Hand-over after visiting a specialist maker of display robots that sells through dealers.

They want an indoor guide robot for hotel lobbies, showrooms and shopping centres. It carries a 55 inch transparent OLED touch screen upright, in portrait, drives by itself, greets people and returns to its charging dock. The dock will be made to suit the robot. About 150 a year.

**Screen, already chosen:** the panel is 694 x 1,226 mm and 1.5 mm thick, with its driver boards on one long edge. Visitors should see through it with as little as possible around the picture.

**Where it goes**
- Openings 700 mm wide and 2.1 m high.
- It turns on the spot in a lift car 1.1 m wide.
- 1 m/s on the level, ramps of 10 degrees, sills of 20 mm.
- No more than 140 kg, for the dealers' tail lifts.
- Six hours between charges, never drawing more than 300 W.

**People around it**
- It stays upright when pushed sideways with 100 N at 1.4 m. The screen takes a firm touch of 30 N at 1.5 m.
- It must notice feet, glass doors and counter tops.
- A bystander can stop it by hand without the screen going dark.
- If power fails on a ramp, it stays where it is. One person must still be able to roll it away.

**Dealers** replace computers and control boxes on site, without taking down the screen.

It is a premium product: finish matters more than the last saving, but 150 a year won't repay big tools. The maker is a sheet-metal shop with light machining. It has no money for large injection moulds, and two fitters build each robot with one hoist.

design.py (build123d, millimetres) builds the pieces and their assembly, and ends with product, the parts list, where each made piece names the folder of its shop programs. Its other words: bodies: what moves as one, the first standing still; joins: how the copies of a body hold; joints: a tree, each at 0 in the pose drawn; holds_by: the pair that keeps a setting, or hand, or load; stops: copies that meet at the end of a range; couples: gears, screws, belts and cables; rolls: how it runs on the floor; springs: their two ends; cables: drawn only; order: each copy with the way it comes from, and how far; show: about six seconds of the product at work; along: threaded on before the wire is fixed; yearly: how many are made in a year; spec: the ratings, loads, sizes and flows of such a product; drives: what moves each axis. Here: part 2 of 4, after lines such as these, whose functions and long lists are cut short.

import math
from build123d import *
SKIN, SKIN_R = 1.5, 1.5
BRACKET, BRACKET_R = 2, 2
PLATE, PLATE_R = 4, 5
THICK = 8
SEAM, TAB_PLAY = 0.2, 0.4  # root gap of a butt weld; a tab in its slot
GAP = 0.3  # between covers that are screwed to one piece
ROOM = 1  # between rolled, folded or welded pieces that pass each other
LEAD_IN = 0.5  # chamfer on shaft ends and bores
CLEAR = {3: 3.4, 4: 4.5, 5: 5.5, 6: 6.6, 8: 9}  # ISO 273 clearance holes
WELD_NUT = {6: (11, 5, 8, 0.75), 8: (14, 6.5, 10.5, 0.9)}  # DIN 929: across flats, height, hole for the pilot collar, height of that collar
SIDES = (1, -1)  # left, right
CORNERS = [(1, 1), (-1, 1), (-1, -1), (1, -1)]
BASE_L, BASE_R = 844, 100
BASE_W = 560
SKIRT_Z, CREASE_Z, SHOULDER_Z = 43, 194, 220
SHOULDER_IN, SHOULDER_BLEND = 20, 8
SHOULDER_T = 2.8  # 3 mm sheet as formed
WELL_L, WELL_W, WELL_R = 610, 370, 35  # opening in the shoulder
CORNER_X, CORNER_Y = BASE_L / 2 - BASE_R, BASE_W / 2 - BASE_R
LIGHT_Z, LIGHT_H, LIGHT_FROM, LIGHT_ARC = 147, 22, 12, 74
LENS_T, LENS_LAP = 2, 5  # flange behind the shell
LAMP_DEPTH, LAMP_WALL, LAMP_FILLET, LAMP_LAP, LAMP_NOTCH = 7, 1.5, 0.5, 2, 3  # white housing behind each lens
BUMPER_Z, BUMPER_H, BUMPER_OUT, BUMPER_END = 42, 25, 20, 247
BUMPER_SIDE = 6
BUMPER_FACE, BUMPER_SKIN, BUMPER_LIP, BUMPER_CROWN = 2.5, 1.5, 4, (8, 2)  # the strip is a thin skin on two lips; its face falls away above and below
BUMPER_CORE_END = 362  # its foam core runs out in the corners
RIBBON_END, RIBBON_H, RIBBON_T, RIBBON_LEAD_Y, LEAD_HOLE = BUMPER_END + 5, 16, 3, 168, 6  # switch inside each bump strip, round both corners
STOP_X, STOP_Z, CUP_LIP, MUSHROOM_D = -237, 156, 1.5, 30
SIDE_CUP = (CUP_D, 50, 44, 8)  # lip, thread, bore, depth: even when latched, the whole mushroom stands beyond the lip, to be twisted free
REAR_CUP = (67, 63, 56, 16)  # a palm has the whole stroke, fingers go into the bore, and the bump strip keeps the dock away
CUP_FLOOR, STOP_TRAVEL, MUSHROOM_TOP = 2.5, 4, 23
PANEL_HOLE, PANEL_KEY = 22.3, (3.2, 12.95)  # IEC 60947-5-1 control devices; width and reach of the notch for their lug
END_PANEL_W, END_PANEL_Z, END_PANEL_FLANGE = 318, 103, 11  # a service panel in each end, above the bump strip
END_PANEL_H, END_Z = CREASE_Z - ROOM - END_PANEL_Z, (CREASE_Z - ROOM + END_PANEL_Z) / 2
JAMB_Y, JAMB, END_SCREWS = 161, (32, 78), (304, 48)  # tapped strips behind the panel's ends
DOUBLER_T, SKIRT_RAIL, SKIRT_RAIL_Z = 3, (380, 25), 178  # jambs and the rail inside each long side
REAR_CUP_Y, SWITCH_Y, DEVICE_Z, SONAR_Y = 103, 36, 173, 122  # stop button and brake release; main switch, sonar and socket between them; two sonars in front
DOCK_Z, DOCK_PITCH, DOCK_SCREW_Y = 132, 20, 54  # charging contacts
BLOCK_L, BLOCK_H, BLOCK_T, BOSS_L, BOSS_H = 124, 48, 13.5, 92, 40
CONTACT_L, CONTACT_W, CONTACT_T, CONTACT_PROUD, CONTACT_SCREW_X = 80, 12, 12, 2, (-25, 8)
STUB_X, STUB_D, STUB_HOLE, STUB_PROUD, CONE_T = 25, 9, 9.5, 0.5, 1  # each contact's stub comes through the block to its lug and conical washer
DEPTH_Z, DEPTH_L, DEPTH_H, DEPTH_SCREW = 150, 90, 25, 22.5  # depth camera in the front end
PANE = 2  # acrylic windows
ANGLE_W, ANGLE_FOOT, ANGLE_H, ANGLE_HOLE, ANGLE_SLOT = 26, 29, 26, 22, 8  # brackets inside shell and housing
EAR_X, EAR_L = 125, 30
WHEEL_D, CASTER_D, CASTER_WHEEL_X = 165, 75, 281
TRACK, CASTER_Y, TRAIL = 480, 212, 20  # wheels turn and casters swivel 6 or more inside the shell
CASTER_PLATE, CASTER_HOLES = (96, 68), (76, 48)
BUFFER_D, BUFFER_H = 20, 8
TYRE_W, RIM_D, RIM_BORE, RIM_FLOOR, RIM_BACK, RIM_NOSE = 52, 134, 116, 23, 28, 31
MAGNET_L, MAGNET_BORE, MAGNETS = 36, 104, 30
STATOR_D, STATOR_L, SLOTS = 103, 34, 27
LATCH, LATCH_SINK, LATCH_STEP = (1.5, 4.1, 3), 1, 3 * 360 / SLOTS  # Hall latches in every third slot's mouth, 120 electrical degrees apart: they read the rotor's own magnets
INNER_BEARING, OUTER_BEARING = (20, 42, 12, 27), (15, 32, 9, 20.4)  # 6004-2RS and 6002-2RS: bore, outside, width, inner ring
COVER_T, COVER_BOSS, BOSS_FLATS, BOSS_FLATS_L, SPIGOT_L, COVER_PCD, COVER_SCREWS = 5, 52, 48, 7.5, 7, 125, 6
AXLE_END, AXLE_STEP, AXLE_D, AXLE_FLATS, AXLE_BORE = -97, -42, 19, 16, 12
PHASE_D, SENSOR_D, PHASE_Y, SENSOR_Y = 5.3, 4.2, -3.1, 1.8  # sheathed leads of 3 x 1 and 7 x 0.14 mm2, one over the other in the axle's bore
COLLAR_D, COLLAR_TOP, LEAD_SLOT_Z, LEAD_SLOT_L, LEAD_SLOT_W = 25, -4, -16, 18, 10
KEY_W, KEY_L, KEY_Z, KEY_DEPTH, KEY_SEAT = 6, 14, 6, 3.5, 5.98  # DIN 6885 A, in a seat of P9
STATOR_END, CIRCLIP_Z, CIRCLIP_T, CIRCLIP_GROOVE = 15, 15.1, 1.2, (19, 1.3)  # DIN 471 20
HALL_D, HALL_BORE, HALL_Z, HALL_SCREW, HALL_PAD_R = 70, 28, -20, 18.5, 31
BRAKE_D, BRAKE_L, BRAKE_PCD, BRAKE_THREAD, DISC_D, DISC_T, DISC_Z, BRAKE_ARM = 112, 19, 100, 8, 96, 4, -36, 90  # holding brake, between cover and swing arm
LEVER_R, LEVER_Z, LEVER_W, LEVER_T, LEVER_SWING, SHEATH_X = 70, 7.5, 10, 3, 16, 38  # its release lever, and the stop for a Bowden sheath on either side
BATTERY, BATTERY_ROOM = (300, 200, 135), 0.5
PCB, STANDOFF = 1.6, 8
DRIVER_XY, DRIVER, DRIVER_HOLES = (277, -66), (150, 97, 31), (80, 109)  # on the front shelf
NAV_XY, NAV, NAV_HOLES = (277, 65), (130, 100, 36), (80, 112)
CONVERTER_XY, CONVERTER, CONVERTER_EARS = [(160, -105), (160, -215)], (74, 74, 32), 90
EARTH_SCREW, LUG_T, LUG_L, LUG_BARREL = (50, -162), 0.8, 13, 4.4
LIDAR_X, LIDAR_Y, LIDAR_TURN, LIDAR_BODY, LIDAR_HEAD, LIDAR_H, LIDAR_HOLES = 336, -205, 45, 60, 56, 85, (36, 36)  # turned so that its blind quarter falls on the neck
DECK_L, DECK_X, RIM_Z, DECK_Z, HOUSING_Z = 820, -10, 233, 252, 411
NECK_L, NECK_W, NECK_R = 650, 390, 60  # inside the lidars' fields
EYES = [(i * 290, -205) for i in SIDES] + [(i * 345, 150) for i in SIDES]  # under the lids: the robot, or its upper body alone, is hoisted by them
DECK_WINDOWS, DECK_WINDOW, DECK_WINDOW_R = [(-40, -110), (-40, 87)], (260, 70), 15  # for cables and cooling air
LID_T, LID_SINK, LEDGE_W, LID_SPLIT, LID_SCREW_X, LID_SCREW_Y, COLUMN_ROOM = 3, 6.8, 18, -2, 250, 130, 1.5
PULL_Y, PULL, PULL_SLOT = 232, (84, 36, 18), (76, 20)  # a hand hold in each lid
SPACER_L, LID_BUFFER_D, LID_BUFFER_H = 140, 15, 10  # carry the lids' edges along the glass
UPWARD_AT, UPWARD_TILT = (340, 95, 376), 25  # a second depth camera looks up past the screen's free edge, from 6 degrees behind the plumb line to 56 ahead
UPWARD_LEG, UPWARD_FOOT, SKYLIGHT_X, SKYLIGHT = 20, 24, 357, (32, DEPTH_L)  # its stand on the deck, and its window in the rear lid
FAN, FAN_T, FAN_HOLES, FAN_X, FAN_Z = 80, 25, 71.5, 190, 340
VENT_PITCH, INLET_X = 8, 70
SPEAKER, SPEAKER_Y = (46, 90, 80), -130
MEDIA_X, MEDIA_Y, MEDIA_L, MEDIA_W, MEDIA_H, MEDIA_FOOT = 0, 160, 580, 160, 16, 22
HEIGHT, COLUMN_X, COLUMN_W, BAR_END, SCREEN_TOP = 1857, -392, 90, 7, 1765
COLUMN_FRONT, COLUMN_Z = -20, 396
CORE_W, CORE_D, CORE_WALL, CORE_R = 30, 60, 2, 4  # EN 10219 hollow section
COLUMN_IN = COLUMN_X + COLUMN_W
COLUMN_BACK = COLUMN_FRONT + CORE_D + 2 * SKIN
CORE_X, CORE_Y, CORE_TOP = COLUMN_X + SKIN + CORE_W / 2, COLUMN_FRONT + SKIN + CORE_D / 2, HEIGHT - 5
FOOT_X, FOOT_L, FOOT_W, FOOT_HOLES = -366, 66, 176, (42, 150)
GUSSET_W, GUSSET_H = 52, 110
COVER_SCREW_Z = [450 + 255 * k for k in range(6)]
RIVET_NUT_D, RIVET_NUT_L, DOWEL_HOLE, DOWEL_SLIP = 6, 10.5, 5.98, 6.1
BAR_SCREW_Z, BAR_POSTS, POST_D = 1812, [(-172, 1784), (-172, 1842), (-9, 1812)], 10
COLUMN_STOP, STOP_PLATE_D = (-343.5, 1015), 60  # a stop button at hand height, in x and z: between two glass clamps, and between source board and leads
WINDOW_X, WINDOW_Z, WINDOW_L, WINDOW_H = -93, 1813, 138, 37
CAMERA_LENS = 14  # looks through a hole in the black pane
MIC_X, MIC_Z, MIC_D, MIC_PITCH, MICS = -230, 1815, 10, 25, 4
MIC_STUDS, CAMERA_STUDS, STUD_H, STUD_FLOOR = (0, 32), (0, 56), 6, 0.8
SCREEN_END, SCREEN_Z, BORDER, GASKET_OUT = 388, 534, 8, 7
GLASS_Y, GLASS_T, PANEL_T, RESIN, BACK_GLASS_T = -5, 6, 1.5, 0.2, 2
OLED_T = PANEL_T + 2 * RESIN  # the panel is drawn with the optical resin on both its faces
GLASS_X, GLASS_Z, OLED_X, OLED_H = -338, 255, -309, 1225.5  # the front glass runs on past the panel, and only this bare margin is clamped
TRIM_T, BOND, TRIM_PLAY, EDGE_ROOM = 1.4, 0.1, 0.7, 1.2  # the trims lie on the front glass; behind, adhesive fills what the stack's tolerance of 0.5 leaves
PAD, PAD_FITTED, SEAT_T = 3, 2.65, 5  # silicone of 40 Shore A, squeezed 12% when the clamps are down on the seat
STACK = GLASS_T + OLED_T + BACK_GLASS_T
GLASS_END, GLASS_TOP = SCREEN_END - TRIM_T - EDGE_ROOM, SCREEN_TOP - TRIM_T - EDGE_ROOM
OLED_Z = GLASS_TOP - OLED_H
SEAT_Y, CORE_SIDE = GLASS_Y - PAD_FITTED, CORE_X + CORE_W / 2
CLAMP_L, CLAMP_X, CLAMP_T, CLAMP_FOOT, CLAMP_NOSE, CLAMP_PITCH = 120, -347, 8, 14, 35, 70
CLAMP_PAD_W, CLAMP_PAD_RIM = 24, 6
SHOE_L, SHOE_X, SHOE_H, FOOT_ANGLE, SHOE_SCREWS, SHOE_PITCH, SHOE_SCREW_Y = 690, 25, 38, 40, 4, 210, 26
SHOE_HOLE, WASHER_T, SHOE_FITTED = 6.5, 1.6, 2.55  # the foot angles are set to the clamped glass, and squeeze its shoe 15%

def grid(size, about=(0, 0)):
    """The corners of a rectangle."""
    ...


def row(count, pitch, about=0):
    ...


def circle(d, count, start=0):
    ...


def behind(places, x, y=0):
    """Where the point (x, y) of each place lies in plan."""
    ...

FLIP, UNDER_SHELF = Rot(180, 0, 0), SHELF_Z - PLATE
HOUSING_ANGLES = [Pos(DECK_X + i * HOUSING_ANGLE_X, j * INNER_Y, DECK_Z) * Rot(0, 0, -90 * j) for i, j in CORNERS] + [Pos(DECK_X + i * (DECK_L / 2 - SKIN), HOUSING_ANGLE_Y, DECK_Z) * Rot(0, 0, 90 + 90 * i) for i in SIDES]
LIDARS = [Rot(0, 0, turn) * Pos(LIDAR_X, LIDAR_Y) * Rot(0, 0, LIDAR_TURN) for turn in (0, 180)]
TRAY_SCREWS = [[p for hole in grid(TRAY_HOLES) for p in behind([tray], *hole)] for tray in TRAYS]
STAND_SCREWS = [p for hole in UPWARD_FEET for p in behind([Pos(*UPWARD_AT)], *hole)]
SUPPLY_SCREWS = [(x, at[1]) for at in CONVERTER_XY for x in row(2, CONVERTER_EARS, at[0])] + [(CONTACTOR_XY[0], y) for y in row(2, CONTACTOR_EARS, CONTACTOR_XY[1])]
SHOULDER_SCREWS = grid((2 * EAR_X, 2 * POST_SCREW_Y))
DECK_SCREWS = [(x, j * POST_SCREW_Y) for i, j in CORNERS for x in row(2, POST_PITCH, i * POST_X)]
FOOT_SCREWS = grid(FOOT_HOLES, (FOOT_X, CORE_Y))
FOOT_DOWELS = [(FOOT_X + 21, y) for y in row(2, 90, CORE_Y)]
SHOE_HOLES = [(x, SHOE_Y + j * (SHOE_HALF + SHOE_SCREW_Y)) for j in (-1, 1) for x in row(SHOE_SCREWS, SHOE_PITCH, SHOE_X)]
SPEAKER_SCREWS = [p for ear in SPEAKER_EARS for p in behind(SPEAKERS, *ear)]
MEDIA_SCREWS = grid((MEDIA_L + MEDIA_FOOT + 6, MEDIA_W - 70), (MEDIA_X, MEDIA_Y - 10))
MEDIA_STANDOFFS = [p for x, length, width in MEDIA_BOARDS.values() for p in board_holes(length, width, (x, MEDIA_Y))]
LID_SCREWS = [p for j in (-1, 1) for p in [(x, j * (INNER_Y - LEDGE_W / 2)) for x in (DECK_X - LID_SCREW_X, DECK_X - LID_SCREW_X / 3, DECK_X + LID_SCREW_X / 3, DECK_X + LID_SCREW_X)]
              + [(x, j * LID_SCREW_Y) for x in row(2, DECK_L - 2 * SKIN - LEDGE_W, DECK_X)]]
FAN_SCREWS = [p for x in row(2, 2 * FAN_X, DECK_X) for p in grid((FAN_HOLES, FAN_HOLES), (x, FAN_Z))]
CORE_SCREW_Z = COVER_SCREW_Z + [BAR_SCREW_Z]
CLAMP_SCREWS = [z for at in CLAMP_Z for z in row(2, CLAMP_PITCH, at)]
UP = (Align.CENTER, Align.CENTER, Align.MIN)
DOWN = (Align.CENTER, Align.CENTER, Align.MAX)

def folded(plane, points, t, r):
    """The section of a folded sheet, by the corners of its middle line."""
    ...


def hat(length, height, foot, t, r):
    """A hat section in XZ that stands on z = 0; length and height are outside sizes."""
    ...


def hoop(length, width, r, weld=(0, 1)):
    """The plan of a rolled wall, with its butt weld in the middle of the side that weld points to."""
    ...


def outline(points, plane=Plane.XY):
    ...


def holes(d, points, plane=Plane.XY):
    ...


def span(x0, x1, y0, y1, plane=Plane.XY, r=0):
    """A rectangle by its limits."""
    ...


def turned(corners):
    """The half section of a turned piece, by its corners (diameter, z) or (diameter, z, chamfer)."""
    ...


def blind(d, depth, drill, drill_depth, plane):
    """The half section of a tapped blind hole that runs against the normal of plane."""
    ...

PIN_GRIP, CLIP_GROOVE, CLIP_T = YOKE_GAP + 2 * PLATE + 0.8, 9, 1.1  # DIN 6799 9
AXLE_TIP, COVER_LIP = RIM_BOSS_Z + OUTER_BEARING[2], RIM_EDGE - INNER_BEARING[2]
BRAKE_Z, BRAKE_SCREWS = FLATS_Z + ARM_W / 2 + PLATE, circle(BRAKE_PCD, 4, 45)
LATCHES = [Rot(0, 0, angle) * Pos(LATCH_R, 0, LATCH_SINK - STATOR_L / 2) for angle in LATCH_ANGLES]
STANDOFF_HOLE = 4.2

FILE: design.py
def end_panel(openings):
    """A shallow channel that lies flush in the shell's end; its outside is z = 0, and y is up"""
    edge = END_PANEL_H / 2 - SKIN / 2
    with BuildPart() as panel:
        extrude(folded(Plane.YZ, [(-edge, -END_PANEL_FLANGE), (-edge, -SKIN / 2), (edge, -SKIN / 2), (edge, -END_PANEL_FLANGE)], SKIN, SKIN_R), END_PANEL_W / 2, both=True)
        for opening in (holes(CLEAR[4], grid(END_SCREWS)), openings):
            extrude(opening, -SKIN, mode=Mode.SUBTRACT)
    return panel.part


def make_front_panel():
    """Opens on depth camera, motor driver, navigation computer and front lidar"""
    with BuildSketch() as openings:
        with Locations((0, DEPTH_Z - END_Z)):
            SlotOverall(DEPTH_L - 4, DEPTH_H - 5)
        with Locations(*[(x, DEVICE_Z - END_Z) for x in row(2, 2 * SONAR_Y)]):
            Circle(PANEL_HOLE / 2)
    return end_panel(openings.sketch)


def make_rear_panel():
    """Opens on base controller, rear lidar and the battery's plugs"""
    with BuildSketch() as openings:
        with GridLocations(2 * REAR_CUP_Y, 0, 2, 1):
            Circle((REAR_CUP[1] + GAP) / 2)
        with Locations(*[(x, DEVICE_Z - END_Z) for x in row(3, SWITCH_Y)]):
            Circle(PANEL_HOLE / 2)
        with Locations((0, DOCK_Z - END_Z)):
            RectangleRounded(BOSS_L + 2 * GAP, BOSS_H + 2 * GAP, 6 + GAP)
            with GridLocations(2 * DOCK_SCREW_Y, 0, 2, 1):
                Circle(CLEAR[4] / 2)
    return end_panel(openings.sketch)


def make_panel_jamb():
    """Spot welded inside the shell, with +x toward the corner"""
    with BuildPart() as jamb:
        with BuildSketch():
            RectangleRounded(*JAMB, 3)
            with Locations(*[(END_SCREWS[0] / 2 - JAMB_Y, y) for y in row(2, END_SCREWS[1])]):
                Circle(4 / 2, mode=Mode.SUBTRACT)
        extrude(amount=DOUBLER_T)
    return jamb.part


def make_skirt_rail():
    """Spot welded inside the shell's free upper edge, over the wheel"""
    with BuildPart() as rail:
        with BuildSketch():
            RectangleRounded(*SKIRT_RAIL, 3)
        extrude(amount=DOUBLER_T)
    return rail.part


LIGHTS = [Pos(i * CORNER_X, j * CORNER_Y, LIGHT_Z) * Rot(0, 0, j * (90 - i * (LIGHT_FROM + LIGHT_ARC / 2))) for i, j in CORNERS]


def make_wall_bracket():
    """Spot welded inside shell or housing with its face x = 0"""
    with BuildPart() as bracket:
        extrude(folded(Plane.XZ, [(BRACKET / 2, ANGLE_H), (BRACKET / 2, BRACKET / 2), (ANGLE_FOOT, BRACKET / 2)], BRACKET, BRACKET_R), ANGLE_W / 2, both=True)
        with BuildSketch():  # the slot takes up what the rolled wall is off
            with Locations((ANGLE_HOLE, 0)):
                SlotOverall(ANGLE_SLOT, CLEAR[4])
        extrude(amount=BRACKET, mode=Mode.SUBTRACT)
    return bracket.part


def shoulder_form(wall, below=0):
    """The shoulder's outside, or with wall the room under it; z = 0 is its rim."""
    rise = SHOULDER_Z - CREASE_Z
    slope = SHOULDER_IN / rise
    with BuildPart() as form:
        for z in (-below, rise - wall):
            inset = z * slope + wall * math.hypot(1, slope)
            with BuildSketch(Plane.XY.offset(z)):
                RectangleRounded(BASE_L - 2 * inset, BASE_W - 2 * inset, BASE_R - inset)
        loft(ruled=True)
        fillet(form.edges().group_by(Axis.Z)[-1], SHOULDER_BLEND - wall)
    return form.part


def shoulder_well():
    """The opening for the deck's posts, with a tongue for each screw"""
    with BuildSketch() as well:
        RectangleRounded(WELL_L, WELL_W, WELL_R)
        with Locations(*grid((2 * EAR_X, WELL_W))):
            RectangleRounded(EAR_L + 10, 76, 8, mode=Mode.SUBTRACT)
        fillet([v for v in well.vertices() if abs(abs(v.Y) - WELL_W / 2) < 0.01 and abs(v.X) < EAR_X + EAR_L], 6)
    return well.sketch


LIDAR_HOLE = LIDAR_HEAD + 4


def make_shoulder():
    with BuildPart() as shoulder:
        add(shoulder_form(0))
        add(shoulder_form(SHOULDER_T, below=1), mode=Mode.SUBTRACT)
        for opening in (shoulder_well(), holes(LIDAR_HOLE, behind(LIDARS, 0)), holes(CLEAR[4], SHOULDER_SCREWS)):
            extrude(opening, SHOULDER_Z, mode=Mode.SUBTRACT)
    return shoulder.part


LENS_R = BASE_R - SKIN
LENS_HALF = LENS_R * math.sin(math.radians(LIGHT_ARC / 2)) - GAP


def make_light_lens():
    """About the corner's axis, looking along +x. Its face fills the shell's window, its flange is bonded behind."""
    with BuildPart() as lens:
        for outer, lap in ((LENS_R, LENS_LAP), (BASE_R, 0)):
            with BuildSketch():
                Circle(outer)
                Circle(LENS_R - LENS_T, mode=Mode.SUBTRACT)
                with Locations((BASE_R, 0)):
                    Rectangle(BASE_R, 2 * (LENS_HALF + lap), mode=Mode.INTERSECT)
            extrude(amount=LIGHT_H / 2 - SEAM + lap, both=True)
    return lens.part


LAMP_R, LAMP_W, LAMP_H = LENS_R - LENS_T, 2 * (LENS_HALF + LAMP_LAP), LIGHT_H + 2 * LAMP_LAP + LAMP_WALL
LED_R, LED_T, LED_W, LED_ARC = LAMP_R - LAMP_DEPTH + LAMP_WALL, 2, 10, 68
LED_LEAD = circle(2 * LED_R + 3, 1, LED_ARC / 2 - 2)[0]  # where the lead leaves the strip


def lamp_form(wall):
    """The housing's outside, or with wall the room in it, with a degree of draft."""
    with BuildPart() as form:
        extrude(span(wall - LAMP_W / 2, LAMP_W / 2 - wall, wall - LAMP_H / 2, LAMP_H / 2 - wall, Plane.YZ.offset(LAMP_R)), -LAMP_R / 2, taper=1)
        Cylinder(LAMP_R - LAMP_DEPTH + wall, LAMP_H, mode=Mode.SUBTRACT)
        if wall:
            fillet(form.faces().filter_by(GeomType.CYLINDER).edges(), LAMP_FILLET)
    return form.part


def make_lamp_housing():
    """Lies as the lens does, and is bonded to its back. The LED strip sticks on its floor and shines outward; the lead leaves by a notch at either end"""
    with BuildPart() as housing:
        add(lamp_form(0))
        Cylinder(LAMP_R, LAMP_H, mode=Mode.INTERSECT)
        add(lamp_form(LAMP_WALL), mode=Mode.SUBTRACT)
        with BuildSketch():
            with Locations(*[(LAMP_R, y) for y in row(2, 2 * LED_LEAD[1])]):
                Rectangle(LAMP_R, LAMP_NOTCH)
            Circle(LED_R + SEAM, mode=Mode.SUBTRACT)
        extrude(amount=-LAMP_H, mode=Mode.SUBTRACT)
    return housing.part


def round_end(out, side, start):
    """The plan of a band round the shell's +x end, out thick there and side thick along the sides, where it begins at x = start."""
    with BuildSketch() as plan:
        RectangleRounded(BASE_L + 2 * out, BASE_W + 2 * side, BASE_R + side)
        RectangleRounded(BASE_L, BASE_W, BASE_R, mode=Mode.SUBTRACT)
        with Locations((start, 0)):
            Rectangle(BASE_L, BASE_L, align=(Align.MIN, Align.CENTER), mode=Mode.INTERSECT)
    return plan.sketch


def bumper_form():
    """The outside of a bump strip, with the shell's room filled; z = 0 is its middle."""
    fall, inset = BUMPER_CROWN
    with BuildPart() as form:
        for z, less in ((-BUMPER_H / 2, inset), (fall - BUMPER_H / 2, 0), (BUMPER_H / 2 - fall, 0), (BUMPER_H / 2, inset)):
            with BuildSketch(Plane.XY.offset(z)):
                RectangleRounded(BASE_L + 2 * (BUMPER_OUT - less), BASE_W + 2 * (BUMPER_SIDE - less), BASE_R + BUMPER_SIDE - less)
        loft(ruled=True)
    return form.part


def make_bump_strip():
    """A hollow edge round the +x end. Only its two lips are bonded, and its thin walls fold under a light push."""
    start = BUMPER_END + BUMPER_FACE
    with BuildPart() as strip:
        extrude(round_end(BUMPER_OUT, BUMPER_SIDE, BUMPER_END), BUMPER_H / 2, both=True)
        add(bumper_form(), mode=Mode.INTERSECT)
        extrude(round_end(BUMPER_OUT - BUMPER_FACE, BUMPER_SIDE - BUMPER_FACE, start), BUMPER_H / 2 - BUMPER_LIP, both=True, mode=Mode.SUBTRACT)
        extrude(bumper_room(BUMPER_FACE + 1, BUMPER_CORE_END), BUMPER_H / 2 - BUMPER_SKIN, both=True, mode=Mode.SUBTRACT)
    return strip.part


def bumper_room(wall, start):
    """The plan of the room between the ribbon switch and a wall of the strip's face."""
    with BuildSketch() as plan:
        add(round_end(BUMPER_OUT - wall, BUMPER_SIDE - wall, start))
        add(round_end(RIBBON_T, RIBBON_T, start), mode=Mode.SUBTRACT)
    return plan.sketch


def make_bump_core():
    """Open-cell foam. It closes the ribbon switch within 2 mm, and then gives 9 more; along the sides the skin itself presses the switch"""
    with BuildPart() as core:
        extrude(bumper_room(BUMPER_FACE, BUMPER_CORE_END), RIBBON_H / 2, both=True)
    return core.part


CUP_PITCH, CUP_PILOT, CUP_RELIEF, CUP_NUT = 1.5, 1.2, 3.5, 6  # the pilot centres it in the shell; the thread's relief lies behind that


def cup_corners(lip, thread, bore, depth):
    end, relief = -depth - CUP_FLOOR, thread - 2.4
    return [(PANEL_HOLE, end), (thread, end, 1), (thread, -CUP_RELIEF), (relief, -CUP_RELIEF), (relief, -CUP_PILOT), (thread, -CUP_PILOT), (thread, 0), (lip, 0), (lip, CUP_LIP, LEAD_IN), (bore, CUP_LIP, LEAD_IN),
            (bore, -depth), (PANEL_HOLE, -depth)]


def stop_cup(sizes):
    """Sinks a stop button or the brake release into the shell, whose outside is z = 0. Its thread takes an EN 62444 locknut, its notch the button's lug."""
    with BuildPart() as cup:
        revolve(turned(cup_corners(*sizes)))
        with Locations((0, 0, -sizes[3])):
            Box(PANEL_KEY[1], PANEL_KEY[0], CUP_FLOOR, align=(Align.MIN, Align.CENTER, Align.MAX), mode=Mode.SUBTRACT)
    return cup.part


def make_side_cup():
    return stop_cup(SIDE_CUP)


def make_rear_cup():
    return stop_cup(REAR_CUP)


CONTACT_SCREWS, STUBS = [(x, y) for y in row(2, DOCK_PITCH) for x in CONTACT_SCREW_X], [(STUB_X, y) for y in row(2, DOCK_PITCH)]
CONTACT_THREAD, CONTACT_DRILL, STUB_THREAD, STUB_DRILL = 8.2, 10, 10, 13
STUB_Z = -SKIN - BLOCK_T - STUB_PROUD
STUB_H = CONTACT_PROUD - CONTACT_T - STUB_Z


def make_contact_block():
    """Insulates the charging contacts; the shell's outside is z = 0"""
    with BuildPart() as block:
        with Locations((0, 0, -SKIN)):
            Box(BLOCK_L, BLOCK_H, BLOCK_T, align=DOWN)
        with BuildSketch():
            RectangleRounded(BOSS_L, BOSS_H, 6)
        extrude(amount=-SKIN)
        with BuildSketch():
            with GridLocations(0, DOCK_PITCH, 1, 2):
                SlotOverall(CONTACT_L + SEAM, CONTACT_W + SEAM)
        extrude(amount=CONTACT_PROUD - CONTACT_T, mode=Mode.SUBTRACT)
        with Locations(*CONTACT_SCREWS):
            Hole(CLEAR[4] / 2)
        with Locations(*STUBS):
            Hole(STUB_HOLE / 2)
        with GridLocations(2 * DOCK_SCREW_Y, 0, 2, 1):
            Hole(4 / 2)
    return block.part


def make_charging_contact():
    """Its back is z = 0. The lug is screwed to the stub, copper on copper, with no plastic in the joint"""
    with BuildPart() as contact:
        with BuildSketch():
            SlotOverall(CONTACT_L, CONTACT_W)
        extrude(amount=CONTACT_T)
        chamfer(contact.edges().group_by(Axis.Z)[-1], 1)
        extrude(holes(STUB_D, [(STUB_X, 0)]), -STUB_H)
        for x, z, depth, drill_depth in [(x, 0, CONTACT_THREAD, CONTACT_DRILL) for x in CONTACT_SCREW_X] + [(STUB_X, -STUB_H, STUB_THREAD, STUB_DRILL)]:
            revolve(blind(4, depth, 3.3, drill_depth, Plane((x, 0, z), z_dir=(0, 0, -1))), Axis((x, 0, 0), (0, 0, 1)), mode=Mode.SUBTRACT)
    return contact.part


def make_depth_window():
    with BuildPart() as window:
        with BuildSketch():
            RectangleRounded(SKYLIGHT[1] + 2 * LENS_LAP, SKYLIGHT[0] + 2 * LENS_LAP, 8)
        extrude(amount=PANE)
    return window.part


# ---------------------------------------------------------------- deck and upper housing, in plan about the drive axle's middle

def deck_plan(inset):
    return span(DECK_X - DECK_L / 2 + inset, DECK_X + DECK_L / 2 - inset, inset - BASE_W / 2, BASE_W / 2 - inset, r=BASE_R - inset)


def make_deck_plate():
    with BuildPart() as deck:
        extrude(deck_plan(SKIN), PLATE)
        with BuildSketch():
            with Locations(*DECK_WINDOWS):
                RectangleRounded(*DECK_WINDOW, DECK_WINDOW_R)
        extrude(amount=PLATE, mode=Mode.SUBTRACT)
        threads = behind(HOUSING_ANGLES, ANGLE_HOLE) + SHOE_HOLES + SPEAKER_SCREWS + MEDIA_SCREWS + TRAY_SCREWS[1] + SUPPLY_SCREWS + STAND_SCREWS + [EARTH_SCREW]
        for d, points in ((CLEAR[6], DECK_SCREWS), (WELD_NUT[8][2], FOOT_SCREWS + EYES), (DOWEL_HOLE, FOOT_DOWELS), (4, threads)):
            extrude(holes(d, points), PLATE, mode=Mode.SUBTRACT)
    return deck.part


def make_deck_rim():
    with BuildPart() as rim:
        extrude(hoop(DECK_L, BASE_W, BASE_R), DECK_Z - RIM_Z)
    return rim.part


def make_neck():
    """Closes the waist gap behind the lidars."""
    with BuildPart() as neck:
        extrude(hoop(NECK_L, NECK_W, NECK_R), DECK_Z - PLATE - SHOULDER_Z - ROOM)
    return neck.part


def make_housing_wall():
    """About its own middle; z = 0 is the deck."""
    fan_z = FAN_Z - DECK_Z
    with BuildPart() as wall:
        extrude(hoop(DECK_L, BASE_W, BASE_R), HOUSING_Z - DECK_Z)
        with BuildSketch(Plane.XZ.offset(-BASE_W / 2)):  # fan outlets and air inlets in the back
            for x in row(2, 2 * FAN_X):
                for z in row(9, VENT_PITCH):
                    with Locations((x, fan_z + z)):
                        SlotOverall(2 * round(math.sqrt((FAN / 2 - 2) ** 2 - z ** 2)), VENT_PITCH / 2)
            with Locations(*[(x, z) for x in row(2, 2 * INLET_X) for z in row(9, VENT_PITCH, fan_z)]):
                SlotOverall(FAN, VENT_PITCH / 2)
            with Locations(*[(x - DECK_X, z - DECK_Z) for x, z in FAN_SCREWS]):
                Circle(CLEAR[4] / 2)
        extrude(amount=SKIN, mode=Mode.SUBTRACT)
        grille = [(SPEAKER_Y + y, SPEAKER[2] / 2 + z) for ring in (1, 2, 3, 4) for y, z in circle(14 * ring, 6 * ring)]
        for i in SIDES:
            extrude(holes(4, grille, Plane.YZ.offset(i * DECK_L / 2)), -i * SKIN, mode=Mode.SUBTRACT)
    return wall.part


def make_lid_ledge():
    """Welded inside the wall's top; relieved where the glass comes in"""
    with BuildPart() as ledge:
        extrude(deck_plan(SKIN), LID_T)
        extrude(deck_plan(SKIN + LEDGE_W), LID_T, mode=Mode.SUBTRACT)
        extrude(span(0, SCREEN_END + 2, -20, 85, r=4), LID_T, mode=Mode.SUBTRACT)
        extrude(holes(3, LID_SCREWS), LID_T, mode=Mode.SUBTRACT)
    return ledge.part


def lid(side):
    """The lids meet along the glass, and pass it without touching."""
    with BuildPart() as plate:
        extrude(deck_plan(SKIN + ROOM), LID_T)
        extrude(span(-DECK_L, DECK_L, LID_SPLIT + side * ROOM / 2, -side * BASE_W), LID_T, mode=Mode.SUBTRACT)
        extrude(span(COLUMN_X - COLUMN_ROOM, COLUMN_IN + COLUMN_ROOM, COLUMN_FRONT - COLUMN_ROOM, COLUMN_BACK + COLUMN_ROOM), LID_T, mode=Mode.SUBTRACT)
        extrude(span(COLUMN_IN, GLASS_END + 2, GLASS_Y - PAD - SEAM, GLASS_Y + GLASS_T + PAD + SEAM), LID_T, mode=Mode.SUBTRACT)
        with BuildSketch():  # fingers hook under its inner edge
            with Locations((DECK_X, side * (PULL_Y + 5))):
                SlotOverall(*PULL_SLOT)
            if side > 0:  # for the upward depth camera
                with Locations((SKYLIGHT_X, UPWARD_AT[1])):
                    RectangleRounded(*SKYLIGHT, 6)
        extrude(amount=LID_T, mode=Mode.SUBTRACT)
        with Locations(*[(x, y, LID_T) for x, y in LID_SCREWS if y * side > 0]):  # ISO 10642 M3
            CounterSinkHole(CLEAR[3] / 2, LID_SINK / 2, counter_sink_angle=90)
    return plate.part


def make_front_lid():
    return lid(-1)


def make_rear_lid():
    return lid(1)


def make_media_tray():
    with BuildPart() as tray:
        extrude(hat(MEDIA_L, MEDIA_H, MEDIA_FOOT, SKIN, SKIN_R), MEDIA_W / 2, both=True)
        for d, points in ((CLEAR[4], MEDIA_SCREWS), (STANDOFF_HOLE, MEDIA_STANDOFFS)):
            extrude(holes(d, [(x - MEDIA_X, y - MEDIA_Y) for x, y in points]), MEDIA_H, mode=Mode.SUBTRACT)
    return tray.part


# ---------------------------------------------------------------- column and camera bar

CORE_Z = DECK_Z + THICK
BAR_Z = SCREEN_TOP + 2 * ROOM  # the glass stands on the deck, and the bar must not bear on it


def make_column_foot():
    with BuildPart() as foot:
        with BuildSketch():
            RectangleRounded(FOOT_L, FOOT_W, 6)
            with Locations(*grid(FOOT_HOLES)):
                Circle(CLEAR[8] / 2, mode=Mode.SUBTRACT)
            with Locations(*[(x - FOOT_X, y - CORE_Y) for x, y in FOOT_DOWELS]):
                Circle(DOWEL_SLIP / 2, mode=Mode.SUBTRACT)
        extrude(amount=THICK)
    return foot.part


def make_gusset():
    with BuildPart() as gusset:
        extrude(outline([(6, 0), (GUSSET_W, 0), (GUSSET_W, 8), (8, GUSSET_H), (0, GUSSET_H), (0, 6)]), PLATE)
    return gusset.part


def make_column_core():
    with BuildPart() as core:
        with BuildSketch():
            RectangleRounded(CORE_W, CORE_D, CORE_R)
            RectangleRounded(CORE_W - 2 * CORE_WALL, CORE_D - 2 * CORE_WALL, CORE_R - CORE_WALL, mode=Mode.SUBTRACT)
        extrude(amount=CORE_TOP - CORE_Z)
        extrude(holes(RIVET_NUT_D, [(0, z - CORE_Z) for z in CORE_SCREW_Z], Plane.XZ), -CORE_D, mode=Mode.SUBTRACT)
    return core.part


def flange(a, b, depth, closes=(0, 0)):
    """A flange from a to b of a face in XY that lies to its left: the bend's section, and the leg's, which may run on past both ends to close a corner."""
    along, fold = (Vector(b) - Vector(a)).normalized(), SKIN + SKIN_R
    out = along.cross(Vector(0, 0, 1))
    bend = folded(Plane(Vector(a), out, -along), [(-1, SKIN / 2), (fold - SKIN / 2, SKIN / 2), (fold - SKIN / 2, fold + 1)], SKIN, SKIN_R)
    leg = span(fold - SKIN, fold, fold, depth, Plane(Vector(a) - along * closes[0], out, -along))
    return [(bend, math.dist(a, b)), (leg, math.dist(a, b) + sum(closes))]


def make_column_shell():
    """Column and bar share one face, which lies on z = 0 with its flanges up. Its x is the robot's -x, its y the height."""
    fold, deep, shallow = SKIN + SKIN_R, COLUMN_BACK - COLUMN_FRONT, SEAT_Y - COLUMN_FRONT
    outer, inner, end, top, under = -COLUMN_X - fold, -COLUMN_IN + fold, -BAR_END + fold, HEIGHT - fold, BAR_Z + fold
    mitre, butt = shallow + 2, SKIN_R - SEAM
    with BuildPart() as shell:
        extrude(outline([(inner, COLUMN_Z), (outer, COLUMN_Z), (outer, top), (end, top), (end, under), (inner, under)]), SKIN)
        extrude(outline([(inner, under), (inner - mitre + SKIN, under), (inner - mitre + SKIN, under - fold), (inner - fold, under - fold), (inner - fold, under - mitre + SKIN), (inner, under - mitre + SKIN)]), SKIN, dir=(0, 0, 1))
        for edge in (((outer, COLUMN_Z), (outer, top), deep, (0, butt)), ((outer, top), (end, top), deep, (fold, fold)), ((end, top), (end, under), deep, (butt, fold)),
                     ((end, under), (inner - mitre, under), shallow, (butt, 0)), ((inner, under - mitre), (inner, COLUMN_Z), shallow)):
            for section, length in flange(*edge):
                extrude(section, -length)
        with BuildSketch():
            with Locations((-WINDOW_X, WINDOW_Z)):
                Rectangle(WINDOW_L, WINDOW_H)
            with Locations(*[(-x, MIC_Z) for x in row(MICS, MIC_PITCH, MIC_X)]):
                Circle(MIC_D / 2)
        extrude(amount=SKIN, mode=Mode.SUBTRACT)
    return shell.part


SEAT_TOP = SCREEN_TOP - 15


def make_glass_seat():
    """The glass is clamped against it. In the robot's x and z"""
    with BuildPart() as seat:
        extrude(span(CORE_SIDE, COLUMN_IN - SKIN, COLUMN_Z, SEAT_TOP), SEAT_T)
        extrude(holes(5, [(CLAMP_X, z) for z in CLAMP_SCREWS]), SEAT_T, mode=Mode.SUBTRACT)
    return seat.part


POST_H, POST_THREAD, POST_DRILL = CORE_D, 12.5, 16
COVER_POST = [(0, 0), (POST_D, 0), (POST_D, POST_H, LEAD_IN), (0, POST_H)]


def make_cover_post():
    """Stud welded inside the bar"""
    with BuildPart() as post:
        revolve(turned(COVER_POST))
        revolve(blind(4, POST_THREAD, 3.3, POST_DRILL, Plane.XY.offset(POST_H)), mode=Mode.SUBTRACT)
    return post.part


def make_column_cover():
    """Its outside lies on z = 0; x and y are the robot's x and z"""
    fold, edge, foot, top = SKIN + SKIN_R, COLUMN_X + SKIN + GAP, HOUSING_Z + ROOM, BAR_Z - GAP
    with BuildPart() as cover:
        extrude(span(edge, COLUMN_IN - fold, foot, top), SKIN)
        for section, length in flange((COLUMN_IN - fold, foot), (COLUMN_IN - fold, top), COLUMN_BACK - GLASS_Y - STACK - PAD):
            extrude(section, -length)
        extrude(holes(CLEAR[4], [(CORE_X, z) for z in COVER_SCREW_Z]), SKIN, mode=Mode.SUBTRACT)
        x, z = COLUMN_STOP
        for opening in (holes(PANEL_HOLE, [COLUMN_STOP]), span(x - PANEL_KEY[1], x, z - PANEL_KEY[0] / 2, z + PANEL_KEY[0] / 2)):  # the notch takes the button's lug
            extrude(opening, SKIN, mode=Mode.SUBTRACT)
    return cover.part


def make_bar_cover():
    """Lies as the column cover does; its flange closes the bar's underside"""
    fold, edge, end = SKIN + SKIN_R, COLUMN_X + SKIN + GAP, BAR_END - SKIN - GAP
    with BuildPart() as cover:
        extrude(span(edge, end, BAR_Z + fold, HEIGHT - SKIN - GAP), SKIN)
        extrude(span(edge, COLUMN_IN - 2 * SKIN, BAR_Z, BAR_Z + fold), SKIN)
        for section, length in flange((COLUMN_IN - SKIN, BAR_Z + fold), (end, BAR_Z + fold), COLUMN_BACK - SEAT_Y - GAP):
            extrude(section, -length)
        extrude(holes(CLEAR[4], BAR_POSTS + [(CORE_X, BAR_SCREW_Z)]), SKIN, mode=Mode.SUBTRACT)
    return cover.part


def make_camera_window():
    with BuildPart() as window:
        with BuildSketch():
            RectangleRounded(WINDOW_L + 8, WINDOW_H + 8, 2)
            Circle(CAMERA_LENS / 2 + GAP, mode=Mode.SUBTRACT)
        extrude(amount=PANE)
    return window.part


MIC_SEAL_T, MIC_SEAL_W, MIC_SEAL_FITTED = 6, 20, 4


def make_microphone_seal():
    """Leads each hole's sound to its own microphone"""
    with BuildPart() as seal:
        with BuildSketch():
            RectangleRounded(MICS * MIC_PITCH, MIC_SEAL_W, 2)
            with GridLocations(MIC_PITCH, 0, MICS, 1):
                Circle(3, mode=Mode.SUBTRACT)
        extrude(amount=MIC_SEAL_T)
    return seal.part


# ---------------------------------------------------------------- what holds and edges the screen

GASKET_END = COLUMN_IN + GASKET_OUT
TRIM_W = STACK + BOND + TRIM_PLAY + 2 * TRIM_T
TRIM_SECTION = [(0, -TRIM_W / 2), (0, TRIM_W / 2), (-BORDER, TRIM_W / 2), (-BORDER, TRIM_W / 2 - TRIM_T), (-TRIM_T, TRIM_W / 2 - TRIM_T), (-TRIM_T, TRIM_T - TRIM_W / 2), (-BORDER, TRIM_T - TRIM_W / 2), (-BORDER, -TRIM_W / 2)]

TOP_TRIM_L, SIDE_TRIM_L, SILL_L = SCREEN_END - GASKET_END, SCREEN_TOP - SCREEN_Z, SCREEN_END - BORDER - GASKET_END - SEAM
SILL_DEEP, SILL_STEP = OLED_T + BACK_GLASS_T + TRIM_PLAY, OLED_Z - SCREEN_Z - EDGE_ROOM
SILL_SECTION = [(0, 0), (SILL_DEEP + TRIM_T, 0), (SILL_DEEP + TRIM_T, BORDER + 1), (SILL_DEEP, BORDER + 1), (SILL_DEEP, SILL_STEP), (0, SILL_STEP)]
CLAMP_H = GLASS_T + 2 * PAD_FITTED
CLAMP_SECTION = [(-CLAMP_FOOT / 2, 0), (CLAMP_FOOT / 2, 0), (CLAMP_FOOT / 2, CLAMP_H), (CLAMP_NOSE, CLAMP_H), (CLAMP_NOSE, CLAMP_H + CLAMP_T), (-CLAMP_FOOT / 2, CLAMP_H + CLAMP_T)]
SHOE_IN, SHOE_WALL, SHOE_RIB, SHOE_SOLE = GLASS_T / 2, GLASS_T / 2 + 1.5, GLASS_T / 2 + PAD, GLASS_Z - DECK_Z
SHOE_SIDE = [(SHOE_WALL, 0), *[p for z in row(3, 12, 22) for p in ((SHOE_WALL, z - 1.5), (SHOE_RIB, z - 0.5), (SHOE_RIB, z + 0.5), (SHOE_WALL, z + 1.5))], (SHOE_WALL, SHOE_H), (SHOE_IN, SHOE_H), (SHOE_IN, SHOE_SOLE)]
SHOE_SECTION = SHOE_SIDE + [(-y, z) for y, z in reversed(SHOE_SIDE)]


def trim(length):
    """A channel along z with its back on x = 0, mitred at z = 0."""
    with BuildPart() as channel:
        extrude(outline(TRIM_SECTION), length, dir=(0, 0, 1))
        split(bisect_by=Plane((0, 0, 0), z_dir=(1, 0, 1)))
    return channel.part


def make_top_trim():
    return trim(TOP_TRIM_L)


def make_side_trim():
    return trim(SIDE_TRIM_L)


def make_sill_trim():
    """Covers the panel's lower edge, behind the front glass."""
    with BuildPart() as sill:
        extrude(outline(SILL_SECTION, Plane.YZ), SILL_L, dir=(1, 0, 0))
    return sill.part


def make_sill_strip():
    """Closes the border across the front of the glass."""
    with BuildPart() as strip:
        Box(SILL_L, SKIN, BORDER, align=(Align.MIN, Align.CENTER, Align.CENTER))
    return strip.part


def make_glass_clamp():
    """The screws go through its foot and draw that down on the seat with 5 N m, so the foot's height sets the squeeze. Its nose ends short of the panel"""
    with BuildPart() as clamp:
        extrude(outline(CLAMP_SECTION), CLAMP_L / 2, both=True)
        extrude(holes(CLEAR[5], [(0, z) for z in row(2, CLAMP_PITCH)], Plane.XZ), -CLAMP_H - CLAMP_T, mode=Mode.SUBTRACT)
    return clamp.part


def make_clamp_pad():
    """A narrow frame, which has room to bulge and grips at both edges of the nose"""
    with BuildPart() as pad:
        with BuildSketch():
            Rectangle(CLAMP_PAD_W, CLAMP_L)
            RectangleRounded(CLAMP_PAD_W - 2 * CLAMP_PAD_RIM, CLAMP_L - 2 * CLAMP_PAD_RIM, 2, mode=Mode.SUBTRACT)
        extrude(amount=PAD)
    return pad.part


def gasket(edge, bottom):
    with BuildPart() as strip:
        extrude(span(edge + 2, GASKET_END, bottom, GLASS_TOP), PAD)
    return strip.part


def make_front_gasket():
    return gasket(GLASS_X, COLUMN_Z)


def make_rear_gasket():
    """Keeps dust out at the column cover's edge, and carries no load"""
    return gasket(OLED_X, OLED_Z)


def make_glass_shoe():
    """Pads the glass's foot; its ribs give under a hand's push on the angles"""
    with BuildPart() as shoe:
        extrude(outline(SHOE_SECTION, Plane.YZ), SHOE_L / 2, both=True)
    return shoe.part


def make_foot_angle():
    """Two of them squeeze the shoe"""
    with BuildPart() as angle:
        extrude(outline([(0, 0), (FOOT_ANGLE, 0), (FOOT_ANGLE, PLATE), (PLATE, PLATE), (PLATE, FOOT_ANGLE), (0, FOOT_ANGLE)], Plane.YZ), SHOE_L / 2, both=True)
        extrude(holes(SHOE_HOLE, [(x, SHOE_SCREW_Y) for x in row(SHOE_SCREWS, SHOE_PITCH)]), PLATE, mode=Mode.SUBTRACT)
    return angle.part


# ---------------------------------------------------------------- standard parts

def screw(d, length, head):
    """head: the corners of its half section, from the shank outward."""
    with BuildPart() as part:
        revolve(turned([(0, -length), (d, -length, min(0.12 * d, 0.6)), *head]))
        with BuildSketch(Plane.XY.offset(head[-1][1])):
            RegularPolygon(0.36 * d, 6, major_radius=False)
        extrude(amount=-0.35 * d, mode=Mode.SUBTRACT)
    return part.part


def cap_screw(d, length):
    """ISO 4762"""
    head = {5: 8.5, 6: 10, 8: 13}[d]
    return screw(d, length, [(d, 0), (head, 0), (head, d, d / 10), (0, d)])


def button_screw(d, length):
    """ISO 7380"""
    head, high = {3: 5.7, 4: 7.6, 5: 9.5}[d], 0.55 * d
    return screw(d, length, [(d, 0), (head, 0), (head, 0.15 * high), (0.85 * head, 0.55 * high), (0.55 * head, high), (0, high)])


def sunk_screw(d, length):
    """ISO 10642"""
    return screw(d, length, [(d, -0.62 * d), (2.24 * d, 0), (0, 0)])


def ring(bore, outside, height):
    with BuildPart() as part:
        Cylinder(outside / 2, height, align=UP)
        Hole(bore / 2)
    return part.part


def nut(d, flats, height, sides=6):
    with BuildPart() as part:
        with BuildSketch():
            RegularPolygon(flats / 2, sides, major_radius=False)
            Circle(d / 2, mode=Mode.SUBTRACT)
        extrude(amount=height)
    return part.part


def weld_nut(d):
    """DIN 929 as welded, with its pilot collar below z = 0"""
    flats, height, hole, collar = WELD_NUT[d]
    with BuildPart() as part:
        add(nut(d, flats, height))
        revolve(turned([(d, 0), (hole - 0.1, 0), (hole - 0.1, -collar), (d, -collar)]))
    return part.part


def lock_nut(d):
    """ISO 10511"""
    flats, hexagon, height = {4: (7, 3.2, 5), 6: (10, 5.2, 7), 8: (13, 6.8, 9.2)}[d]
    with BuildPart() as part:
        add(nut(d, flats, hexagon))
        revolve(turned([(d, hexagon), (0.94 * flats, hexagon), (0.8 * flats, height), (d, height)]))
    return part.part


def make_rivet_nut():
    """M4, flush with z = 0."""
    with BuildPart() as part:
        revolve(turned([(4, 0), (RIVET_NUT_D, 0), (RIVET_NUT_D, -RIVET_NUT_L, LEAD_IN), (4, -RIVET_NUT_L)]))
    return part.part


def make_weld_standoff():
    """ISO 13918 IT, 6 x 6, tapped M3"""
    with BuildPart() as stud:
        revolve(turned([(0, 0), (7.5, 0), (7.5, 0.8), (6, 0.8), (6, STUD_H), (3, STUD_H), (3, STUD_FLOOR), (0, STUD_FLOOR)]))
    return stud.part


def make_stator_circlip():
    """DIN 471 20 x 1.2, open toward -y"""
    with BuildPart() as clip:
        with BuildSketch():
            with Locations((0, 0.6)):
                Circle(11.5)
            with Locations(*[(x, -11.2) for x in row(2, 6)]):
                Circle(2.3)
                Circle(1, mode=Mode.SUBTRACT)
            Circle(CIRCLIP_GROOVE[0] / 2, mode=Mode.SUBTRACT)
            Rectangle(1.6, 15, align=(Align.CENTER, Align.MAX), mode=Mode.SUBTRACT)
        extrude(amount=CIRCLIP_T)
    return clip.part


EYE_THREAD = 13


def make_eye_bolt():
    """DIN 580 M8, on its collar"""
    with BuildPart() as bolt:
        revolve(turned([(0, -EYE_THREAD), (8, -EYE_THREAD, 0.6), (8, 0), (20, 0), (20, 2), (14, 6), (0, 6)]))
        with Locations((0, 0, 18)):
            Torus(14, 4, rotation=(0, 90, 0))
    return bolt.part


SPACER_STUD, SPACER_THREAD = 10, 10


def make_lid_spacer():
    """Hexagon spacer M4, male below and female above"""
    with BuildPart() as spacer:
        with BuildSketch():
            RegularPolygon(4, 6, major_radius=False)
        extrude(amount=SPACER_L)
        revolve(turned([(0, 0), (4, 0), (4, -SPACER_STUD, LEAD_IN), (0, -SPACER_STUD)]))
        extrude(holes(4, [(0, 0)], Plane.XY.offset(SPACER_L)), -SPACER_THREAD, mode=Mode.SUBTRACT)
    return spacer.part


def make_lid_buffer():
    """Rubber, on a plate with an M4 stud"""
    with BuildPart() as buffer:
        revolve(turned([(0, 2 - SPACER_THREAD), (4, 2 - SPACER_THREAD, LEAD_IN), (4, 0), (LID_BUFFER_D, 0), (LID_BUFFER_D, LID_BUFFER_H, 1), (0, LID_BUFFER_H)]))
    return buffer.part


def make_lid_pull():
    """A closed cup under the lid's slot; its flange is z = 0."""
    length, width, depth = PULL
    with BuildPart() as pull:
        extrude(span(-length / 2 - 4, length / 2 + 4, -width / 2 - 4, width / 2 + 4, r=10), -SKIN)
        extrude(span(-length / 2, length / 2, -width / 2, width / 2, r=6), -depth)
        extrude(span(SKIN - length / 2, length / 2 - SKIN, SKIN - width / 2, width / 2 - SKIN, r=6 - SKIN), SKIN - depth, mode=Mode.SUBTRACT)
    return pull.part


def make_dowel():
    """ISO 2338 6 x 12"""
    with BuildPart() as pin:
        revolve(turned([(0, 0), (6, 0, 0.6), (6, 12, 0.6), (0, 12)]))
    return pin.part


def make_pivot_clip():
    """DIN 6799 9, open toward -x"""
    with BuildPart() as clip:
        Cylinder(18.5 / 2, CLIP_T, align=UP)
        Hole(CLIP_GROOVE / 2)
        Box(10, 7.7, CLIP_T, align=(Align.MAX, Align.CENTER, Align.MIN), mode=Mode.SUBTRACT)
    return clip.part


def make_buffer():
    with BuildPart() as buffer:
        Cone(BUFFER_D * 0.42, BUFFER_D / 2, BUFFER_H, align=DOWN)
    return buffer.part


def make_o_ring():
    with BuildPart() as seal:
        Torus(RIM_BORE / 2 - 1, 1)
    return seal.part


def inner_ring(bearing):
    return ring(bearing[0], bearing[3], bearing[2])


def outer_ring(bearing):
    return ring(bearing[3] + 0.6, bearing[1], bearing[2])


def make_key():
    with BuildPart() as key:
        with BuildSketch(Plane.XZ):
            SlotOverall(KEY_L, KEY_W, rotation=90)
        extrude(amount=-KEY_W)
    return key.part


# ---------------------------------------------------------------- bought parts of the running gear

def make_stator():
    """27 wound teeth, notched for the Hall latches, on a cast carrier, which has a keyway and two posts for the Hall board."""
    yoke = 33
    with BuildPart() as stator:
        with BuildSketch():
            Circle(STATOR_D / 2)
            Circle(yoke, mode=Mode.SUBTRACT)
            with PolarLocations(STATOR_D / 2, SLOTS, 180 / SLOTS + 90):
                Rectangle(5, 2.5, mode=Mode.SUBTRACT)
        extrude(amount=STATOR_L / 2, both=True)
        with Locations(*[place * Pos(0.5, 0, -LATCH_SINK) for place in LATCHES]):
            Box(LATCH[0] + 1, LATCH[1] + 0.1, LATCH[2] + LATCH_SINK, align=UP, mode=Mode.SUBTRACT)
        with PolarLocations(43, SLOTS, 90):
            Box(11, 7.5, STATOR_L + 9)
        revolve(turned([(INNER_BEARING[0], COLLAR_TOP, LEAD_IN), (34, COLLAR_TOP), (34, 0), (2 * yoke + 1, 0), (2 * yoke + 1, 5), (34, 5), (34, STATOR_END), (INNER_BEARING[0], STATOR_END, LEAD_IN)]))
        Box(KEY_W, 12.8, 2 * STATOR_END, align=(Align.CENTER, Align.MIN, Align.CENTER), mode=Mode.SUBTRACT)
        posts = [(x, 0) for x in row(2, 2 * HALL_SCREW)]
        extrude(holes(7, posts), HALL_Z)
        extrude(holes(3, posts, Plane.XY.offset(HALL_Z)), 8, mode=Mode.SUBTRACT)
    return stator.part


def make_magnet_ring():
    """30 magnets in a steel sleeve, with 0.04 of play for the adhesive."""
    with BuildPart() as rotor:
        with BuildSketch():
            Circle(RIM_BORE / 2 - 0.02)
            Circle(MAGNET_BORE / 2, mode=Mode.SUBTRACT)
            with PolarLocations(MAGNET_BORE / 2, MAGNETS):
                Rectangle(5, 1, mode=Mode.SUBTRACT)
        extrude(amount=MAGNET_L / 2, both=True)
    return rotor.part


def make_brake_body():
    """Magnet body, springs and both pressure plates, from its back at z = 0; drawn as lifted"""
    low, high, boss = DISC_Z - BRAKE_Z - DISC_T / 2 - 0.2, DISC_Z - BRAKE_Z + DISC_T / 2 + 0.2, COVER_LIP - 3 - BRAKE_Z
    with BuildPart() as body:
        revolve(turned([(AXLE_D + 7, 0), (BRAKE_D, 0, LEAD_IN), (BRAKE_D, BRAKE_L, LEAD_IN), (COVER_BOSS + 4, BRAKE_L), (COVER_BOSS + 4, high), (DISC_D + 2, high), (DISC_D + 2, low), (COVER_BOSS + 4, low),
                        (COVER_BOSS + 4, boss), (AXLE_D + 7, boss)]))
        for s in SIDES:  # stops for the sheath
            extrude(span(s * (SHEATH_X - PLATE), s * SHEATH_X, BRAKE_D / 3, LEVER_R + 6, Plane.XY.offset(LEVER_Z)), 5, both=True)
        extrude(holes(2, [(LEVER_R, LEVER_Z)], Plane.YZ), SHEATH_X, both=True, mode=Mode.SUBTRACT)
        with BuildSketch(Plane.XY.offset(LEVER_Z)):  # the lever's slot
            Rectangle(44, BRAKE_D, align=(Align.CENTER, Align.MIN))
            Circle(DISC_D / 2 - 0.1, mode=Mode.SUBTRACT)
        extrude(amount=LEVER_T / 2 + 0.1, both=True, mode=Mode.SUBTRACT)
        extrude(holes(4, BRAKE_SCREWS), BRAKE_THREAD, mode=Mode.SUBTRACT)
    return body.part


def make_brake_lever():
    """Swung either way with 25 N, it lifts the pressure plate on ball ramps and opens the coil's circuit. The brake's springs bring it back."""
    with BuildPart() as lever:
        with BuildSketch(Plane.XY.offset(LEVER_Z)):
            with Locations((0, LEVER_R / 2)):
                SlotCenterToCenter(LEVER_R, LEVER_W, rotation=90)
            Circle(DISC_D / 2, mode=Mode.SUBTRACT)
        extrude(amount=LEVER_T / 2, both=True)
    return lever.part


def make_brake_disc():
    """Slides on the flats of the cover's boss."""
    with BuildPart() as disc:
        with BuildSketch():
            Circle(DISC_D / 2)
            with BuildSketch(mode=Mode.SUBTRACT):
                Circle(COVER_BOSS / 2 + 0.1)
                Rectangle(DISC_D, BOSS_FLATS + 0.1, mode=Mode.INTERSECT)
        extrude(amount=DISC_T / 2, both=True)
    return disc.part


def make_tyre():
    with BuildPart() as tyre:
        Cylinder(WHEEL_D / 2, TYRE_W)
        fillet(tyre.edges().filter_by(GeomType.CIRCLE), 8)
        Hole(RIM_D / 2 + 0.02)
        for z in row(2, 14):  # tread grooves
            revolve(span(WHEEL_D / 2 - 2, WHEEL_D / 2 + 1, z - 1, z + 1, Plane.XZ), mode=Mode.SUBTRACT)
    return tyre.part


CASTER_TOP, CASTER_RACE, CASTER_TREAD, CASTER_BLADE = UNDER_SHELF, 12, 16, 12


def make_caster_plate():
    """Its top is z = 0."""
    with BuildPart() as plate:
        with BuildSketch():
            RectangleRounded(*CASTER_PLATE, 8)
            with Locations(*grid(CASTER_HOLES)):
                Circle(CLEAR[6] / 2, mode=Mode.SUBTRACT)
        extrude(amount=-PLATE)
        revolve(turned([(16.1, -PLATE), (62, -PLATE), (62, -CASTER_RACE, 2), (16.1, -CASTER_RACE)]))
    return plate.part


def make_caster_swivel():
    """Its wheels trail toward +x."""
    axle = CASTER_D / 2 - CASTER_TOP
    with BuildPart() as swivel:
        revolve(turned([(0, -PLATE - 0.1), (16, -PLATE - 0.1), (16, -CASTER_RACE - 0.1), (58, -CASTER_RACE - 0.1), (58, -CASTER_RACE - 8, 2), (0, -CASTER_RACE - 8)]))
        with BuildSketch(Plane.XZ):
            with BuildLine():
                Polyline((-20, -CASTER_RACE - 7), (TRAIL - 10, axle - 8), (TRAIL + 13, axle), (TRAIL, -CASTER_RACE - 7), close=True)
            make_face()
            with Locations((TRAIL, axle)):
                Circle(13)
                Circle(6.05, mode=Mode.SUBTRACT)
        extrude(amount=CASTER_BLADE / 2, both=True)
    return swivel.part


def make_caster_wheels():
    near, far = CASTER_BLADE / 2 + 0.2, CASTER_BLADE / 2 + CASTER_TREAD
    with BuildPart() as wheels:
        revolve(turned([(0, 0), (12, 0), (12, near), (CASTER_D, near, 3), (CASTER_D, far, 3), (CASTER_D - 16, far), (CASTER_D - 20, far - 1.5), (0, far)]))
        mirror(about=Plane.XY)
    return wheels.part


# ---------------------------------------------------------------- bought electrics

SOCKET = (12, 9, 8)  # a keyed socket with its plug in it: width, height, length


def socket(x, y, z, way):
    """Where a socket stands on its unit, and the way its lead leaves."""
    return Location(Plane((x, y, z), x_dir=(0, 1, 0) if way[0] else (1, 0, 0), z_dir=way))


def plugged(places):
    """The sockets at these places, each with its latch."""
    with BuildPart() as plugs:
        with Locations(*places):
            Box(*SOCKET, align=UP)
            with Locations((0, SOCKET[1] / 2, 2)):
                Box(4, 2, SOCKET[2] - 3, align=UP)
    return plugs.part


WEST, EAST, NORTH, SOUTH, ABOVE, BELOW = (-1, 0, 0), (1, 0, 0), (0, 1, 0), (0, -1, 0), (0, 0, 1), (0, 0, -1)
BATTERY_PORTS = {name: socket(-BATTERY[0] / 2, y, 100, WEST) for name, y in (("power", -20), ("data", 20))}
DRIVER_PORTS = {**{name: socket(-DRIVER[0] / 2, y, 14, WEST) for name, y in zip(("right sensors", "right motor", "left motor", "left sensors", "control"), row(5, 16, 6))},
                **{name: socket(x, DRIVER[1] / 2, 14, NORTH) for name, x in (("left brake", -10), ("right brake", 10))},
                **{name: socket(DRIVER[0] / 2, y, 14, EAST) for name, y in (("plus", -20), ("minus", 0))}}
NAV_PORTS = {**{name: socket(-NAV[0] / 2, y, 14, WEST) for name, y in (("serial", -30), ("power", -10), ("media", 10), ("antenna", 30))},
             **{name: socket(NAV[0] / 2, y, 14, EAST) for name, y in (("front lidar", -30), ("upward", -15), ("depth", 0), ("rear lidar", 30))}}
CONVERTER_PORTS = {name: socket(-CONVERTER[0] / 2, y, 22, WEST) for name, y in (("in", -20), ("out", 14), ("second out", 28))}
CONTACTOR_PORTS = {"in": socket(0, -12, 46, ABOVE), "out": socket(0, 12, 46, ABOVE), "control": socket(22, 0, 20, EAST)}
LIDAR_PORTS = {name: socket(x, LIDAR_BODY / 2 + 7, 24, BELOW) for name, x in (("power", -10), ("data", 10))}
DEPTH_PORT = socket(12, DEPTH_L / 2, 0, NORTH)
SPEAKER_PORT = socket(-SPEAKER[0], 0, 40, WEST)
MEDIA_PORTS = {board: {name: socket(x, y, PCB, ABOVE) for name, x, y in ports} for board, ports in {
    "timing": (("lower source", -24, -40), ("upper source", -24, -20), ("video", 24, 0)),
    "display": (("video", -64, 0), ("power", -30, -48), ("HDMI", 64, 0)),
    "computer": (("HDMI", -60, 0), ("touch", -46, -40), ("camera", -28, -40), ("microphones", -10, -40), ("power", 20, -40), ("LAN", 40, -40), ("sound", 60, 0), ("left fan", -40, 40), ("right fan", 40, 40)),
    "amplifier": (("sound", -16, 0), ("power", 16, 0), ("left speaker", -8, -22), ("right speaker", 8, -22))}.items()}


def finned(size, flange, ports):
    """A cased unit with cooling fins, on a flange with holes for M4 at the corners of a rectangle."""
    with BuildPart() as case:
        Box(*size, align=UP)
        chamfer(case.edges().filter_by(Axis.Z), 2)
        with Locations(*[(0, y, size[2]) for y in row(size[1] // 10, 9)]):
            Box(size[0], 5, 6, align=DOWN, mode=Mode.SUBTRACT)
        add(plugged(ports.values()))
        with BuildSketch():
            RectangleRounded(flange[0] + 12, flange[1] + 12, 4)
            with Locations(*set(grid(flange))):
                Circle(CLEAR[4] / 2, mode=Mode.SUBTRACT)
        extrude(amount=BRACKET)
    return case.part


def make_ring_terminal():
    """DIN 46234 4-2.5, with its barrel toward +x"""
    with BuildPart() as terminal:
        with BuildSketch():
            Circle(4)
            Rectangle(LUG_L, 3, align=(Align.MIN, Align.CENTER))
            Circle(4.3 / 2, mode=Mode.SUBTRACT)
        extrude(amount=LUG_T)
        extrude(holes(LUG_BARREL, [(0, LUG_BARREL / 2 + 0.1)], Plane.YZ.offset(LUG_L)), -6)
    return terminal.part


def cable_clip(wide, high):
    """A self-adhesive hook; the cable runs along x."""
    a, b = wide / 2, wide / 2 + 1.2
    with BuildPart() as clip:
        Box(12, 16, 1, align=UP)
        extrude(outline([(a, 1), (b, 1), (b, high + 1.2), (-b, high + 1.2), (-b, 3), (-a, 3), (-a, high), (a, high)], Plane.YZ), 3, both=True)
    return clip.part


def make_window_liner():
    """Covers the cut edge of a window in the deck, whose top is z = 0."""
    with BuildPart() as liner:
        for outside, height in ((0, -PLATE - 2), (4, 1)):
            with BuildSketch():
                RectangleRounded(DECK_WINDOW[0] + 2 * outside, DECK_WINDOW[1] + 2 * outside, DECK_WINDOW_R + outside)
                RectangleRounded(DECK_WINDOW[0] - 3, DECK_WINDOW[1] - 3, DECK_WINDOW_R - 1.5, mode=Mode.SUBTRACT)
            extrude(amount=height)
    return liner.part


def make_lead_grommet():
    """The shell's inside is z = 0."""
    with BuildPart() as grommet:
        revolve(turned([(3, -SKIN), (LEAD_HOLE, -SKIN), (LEAD_HOLE, 0), (10, 0), (10, 1), (3, 1)]))
    return grommet.part


def make_axle_boot():
    """Caps the axle's end and seals round both leads."""
    with BuildPart() as boot:
        revolve(turned([(0, -4), (16, -4), (AXLE_D + 3, -2), (AXLE_D + 3, 5), (AXLE_D, 5), (AXLE_D, 0), (0, 0)]))
        for d, y in ((PHASE_D, PHASE_Y), (SENSOR_D, SENSOR_Y)):
            extrude(holes(d + 0.4, [(0, y)]), -4, mode=Mode.SUBTRACT)
    return boot.part
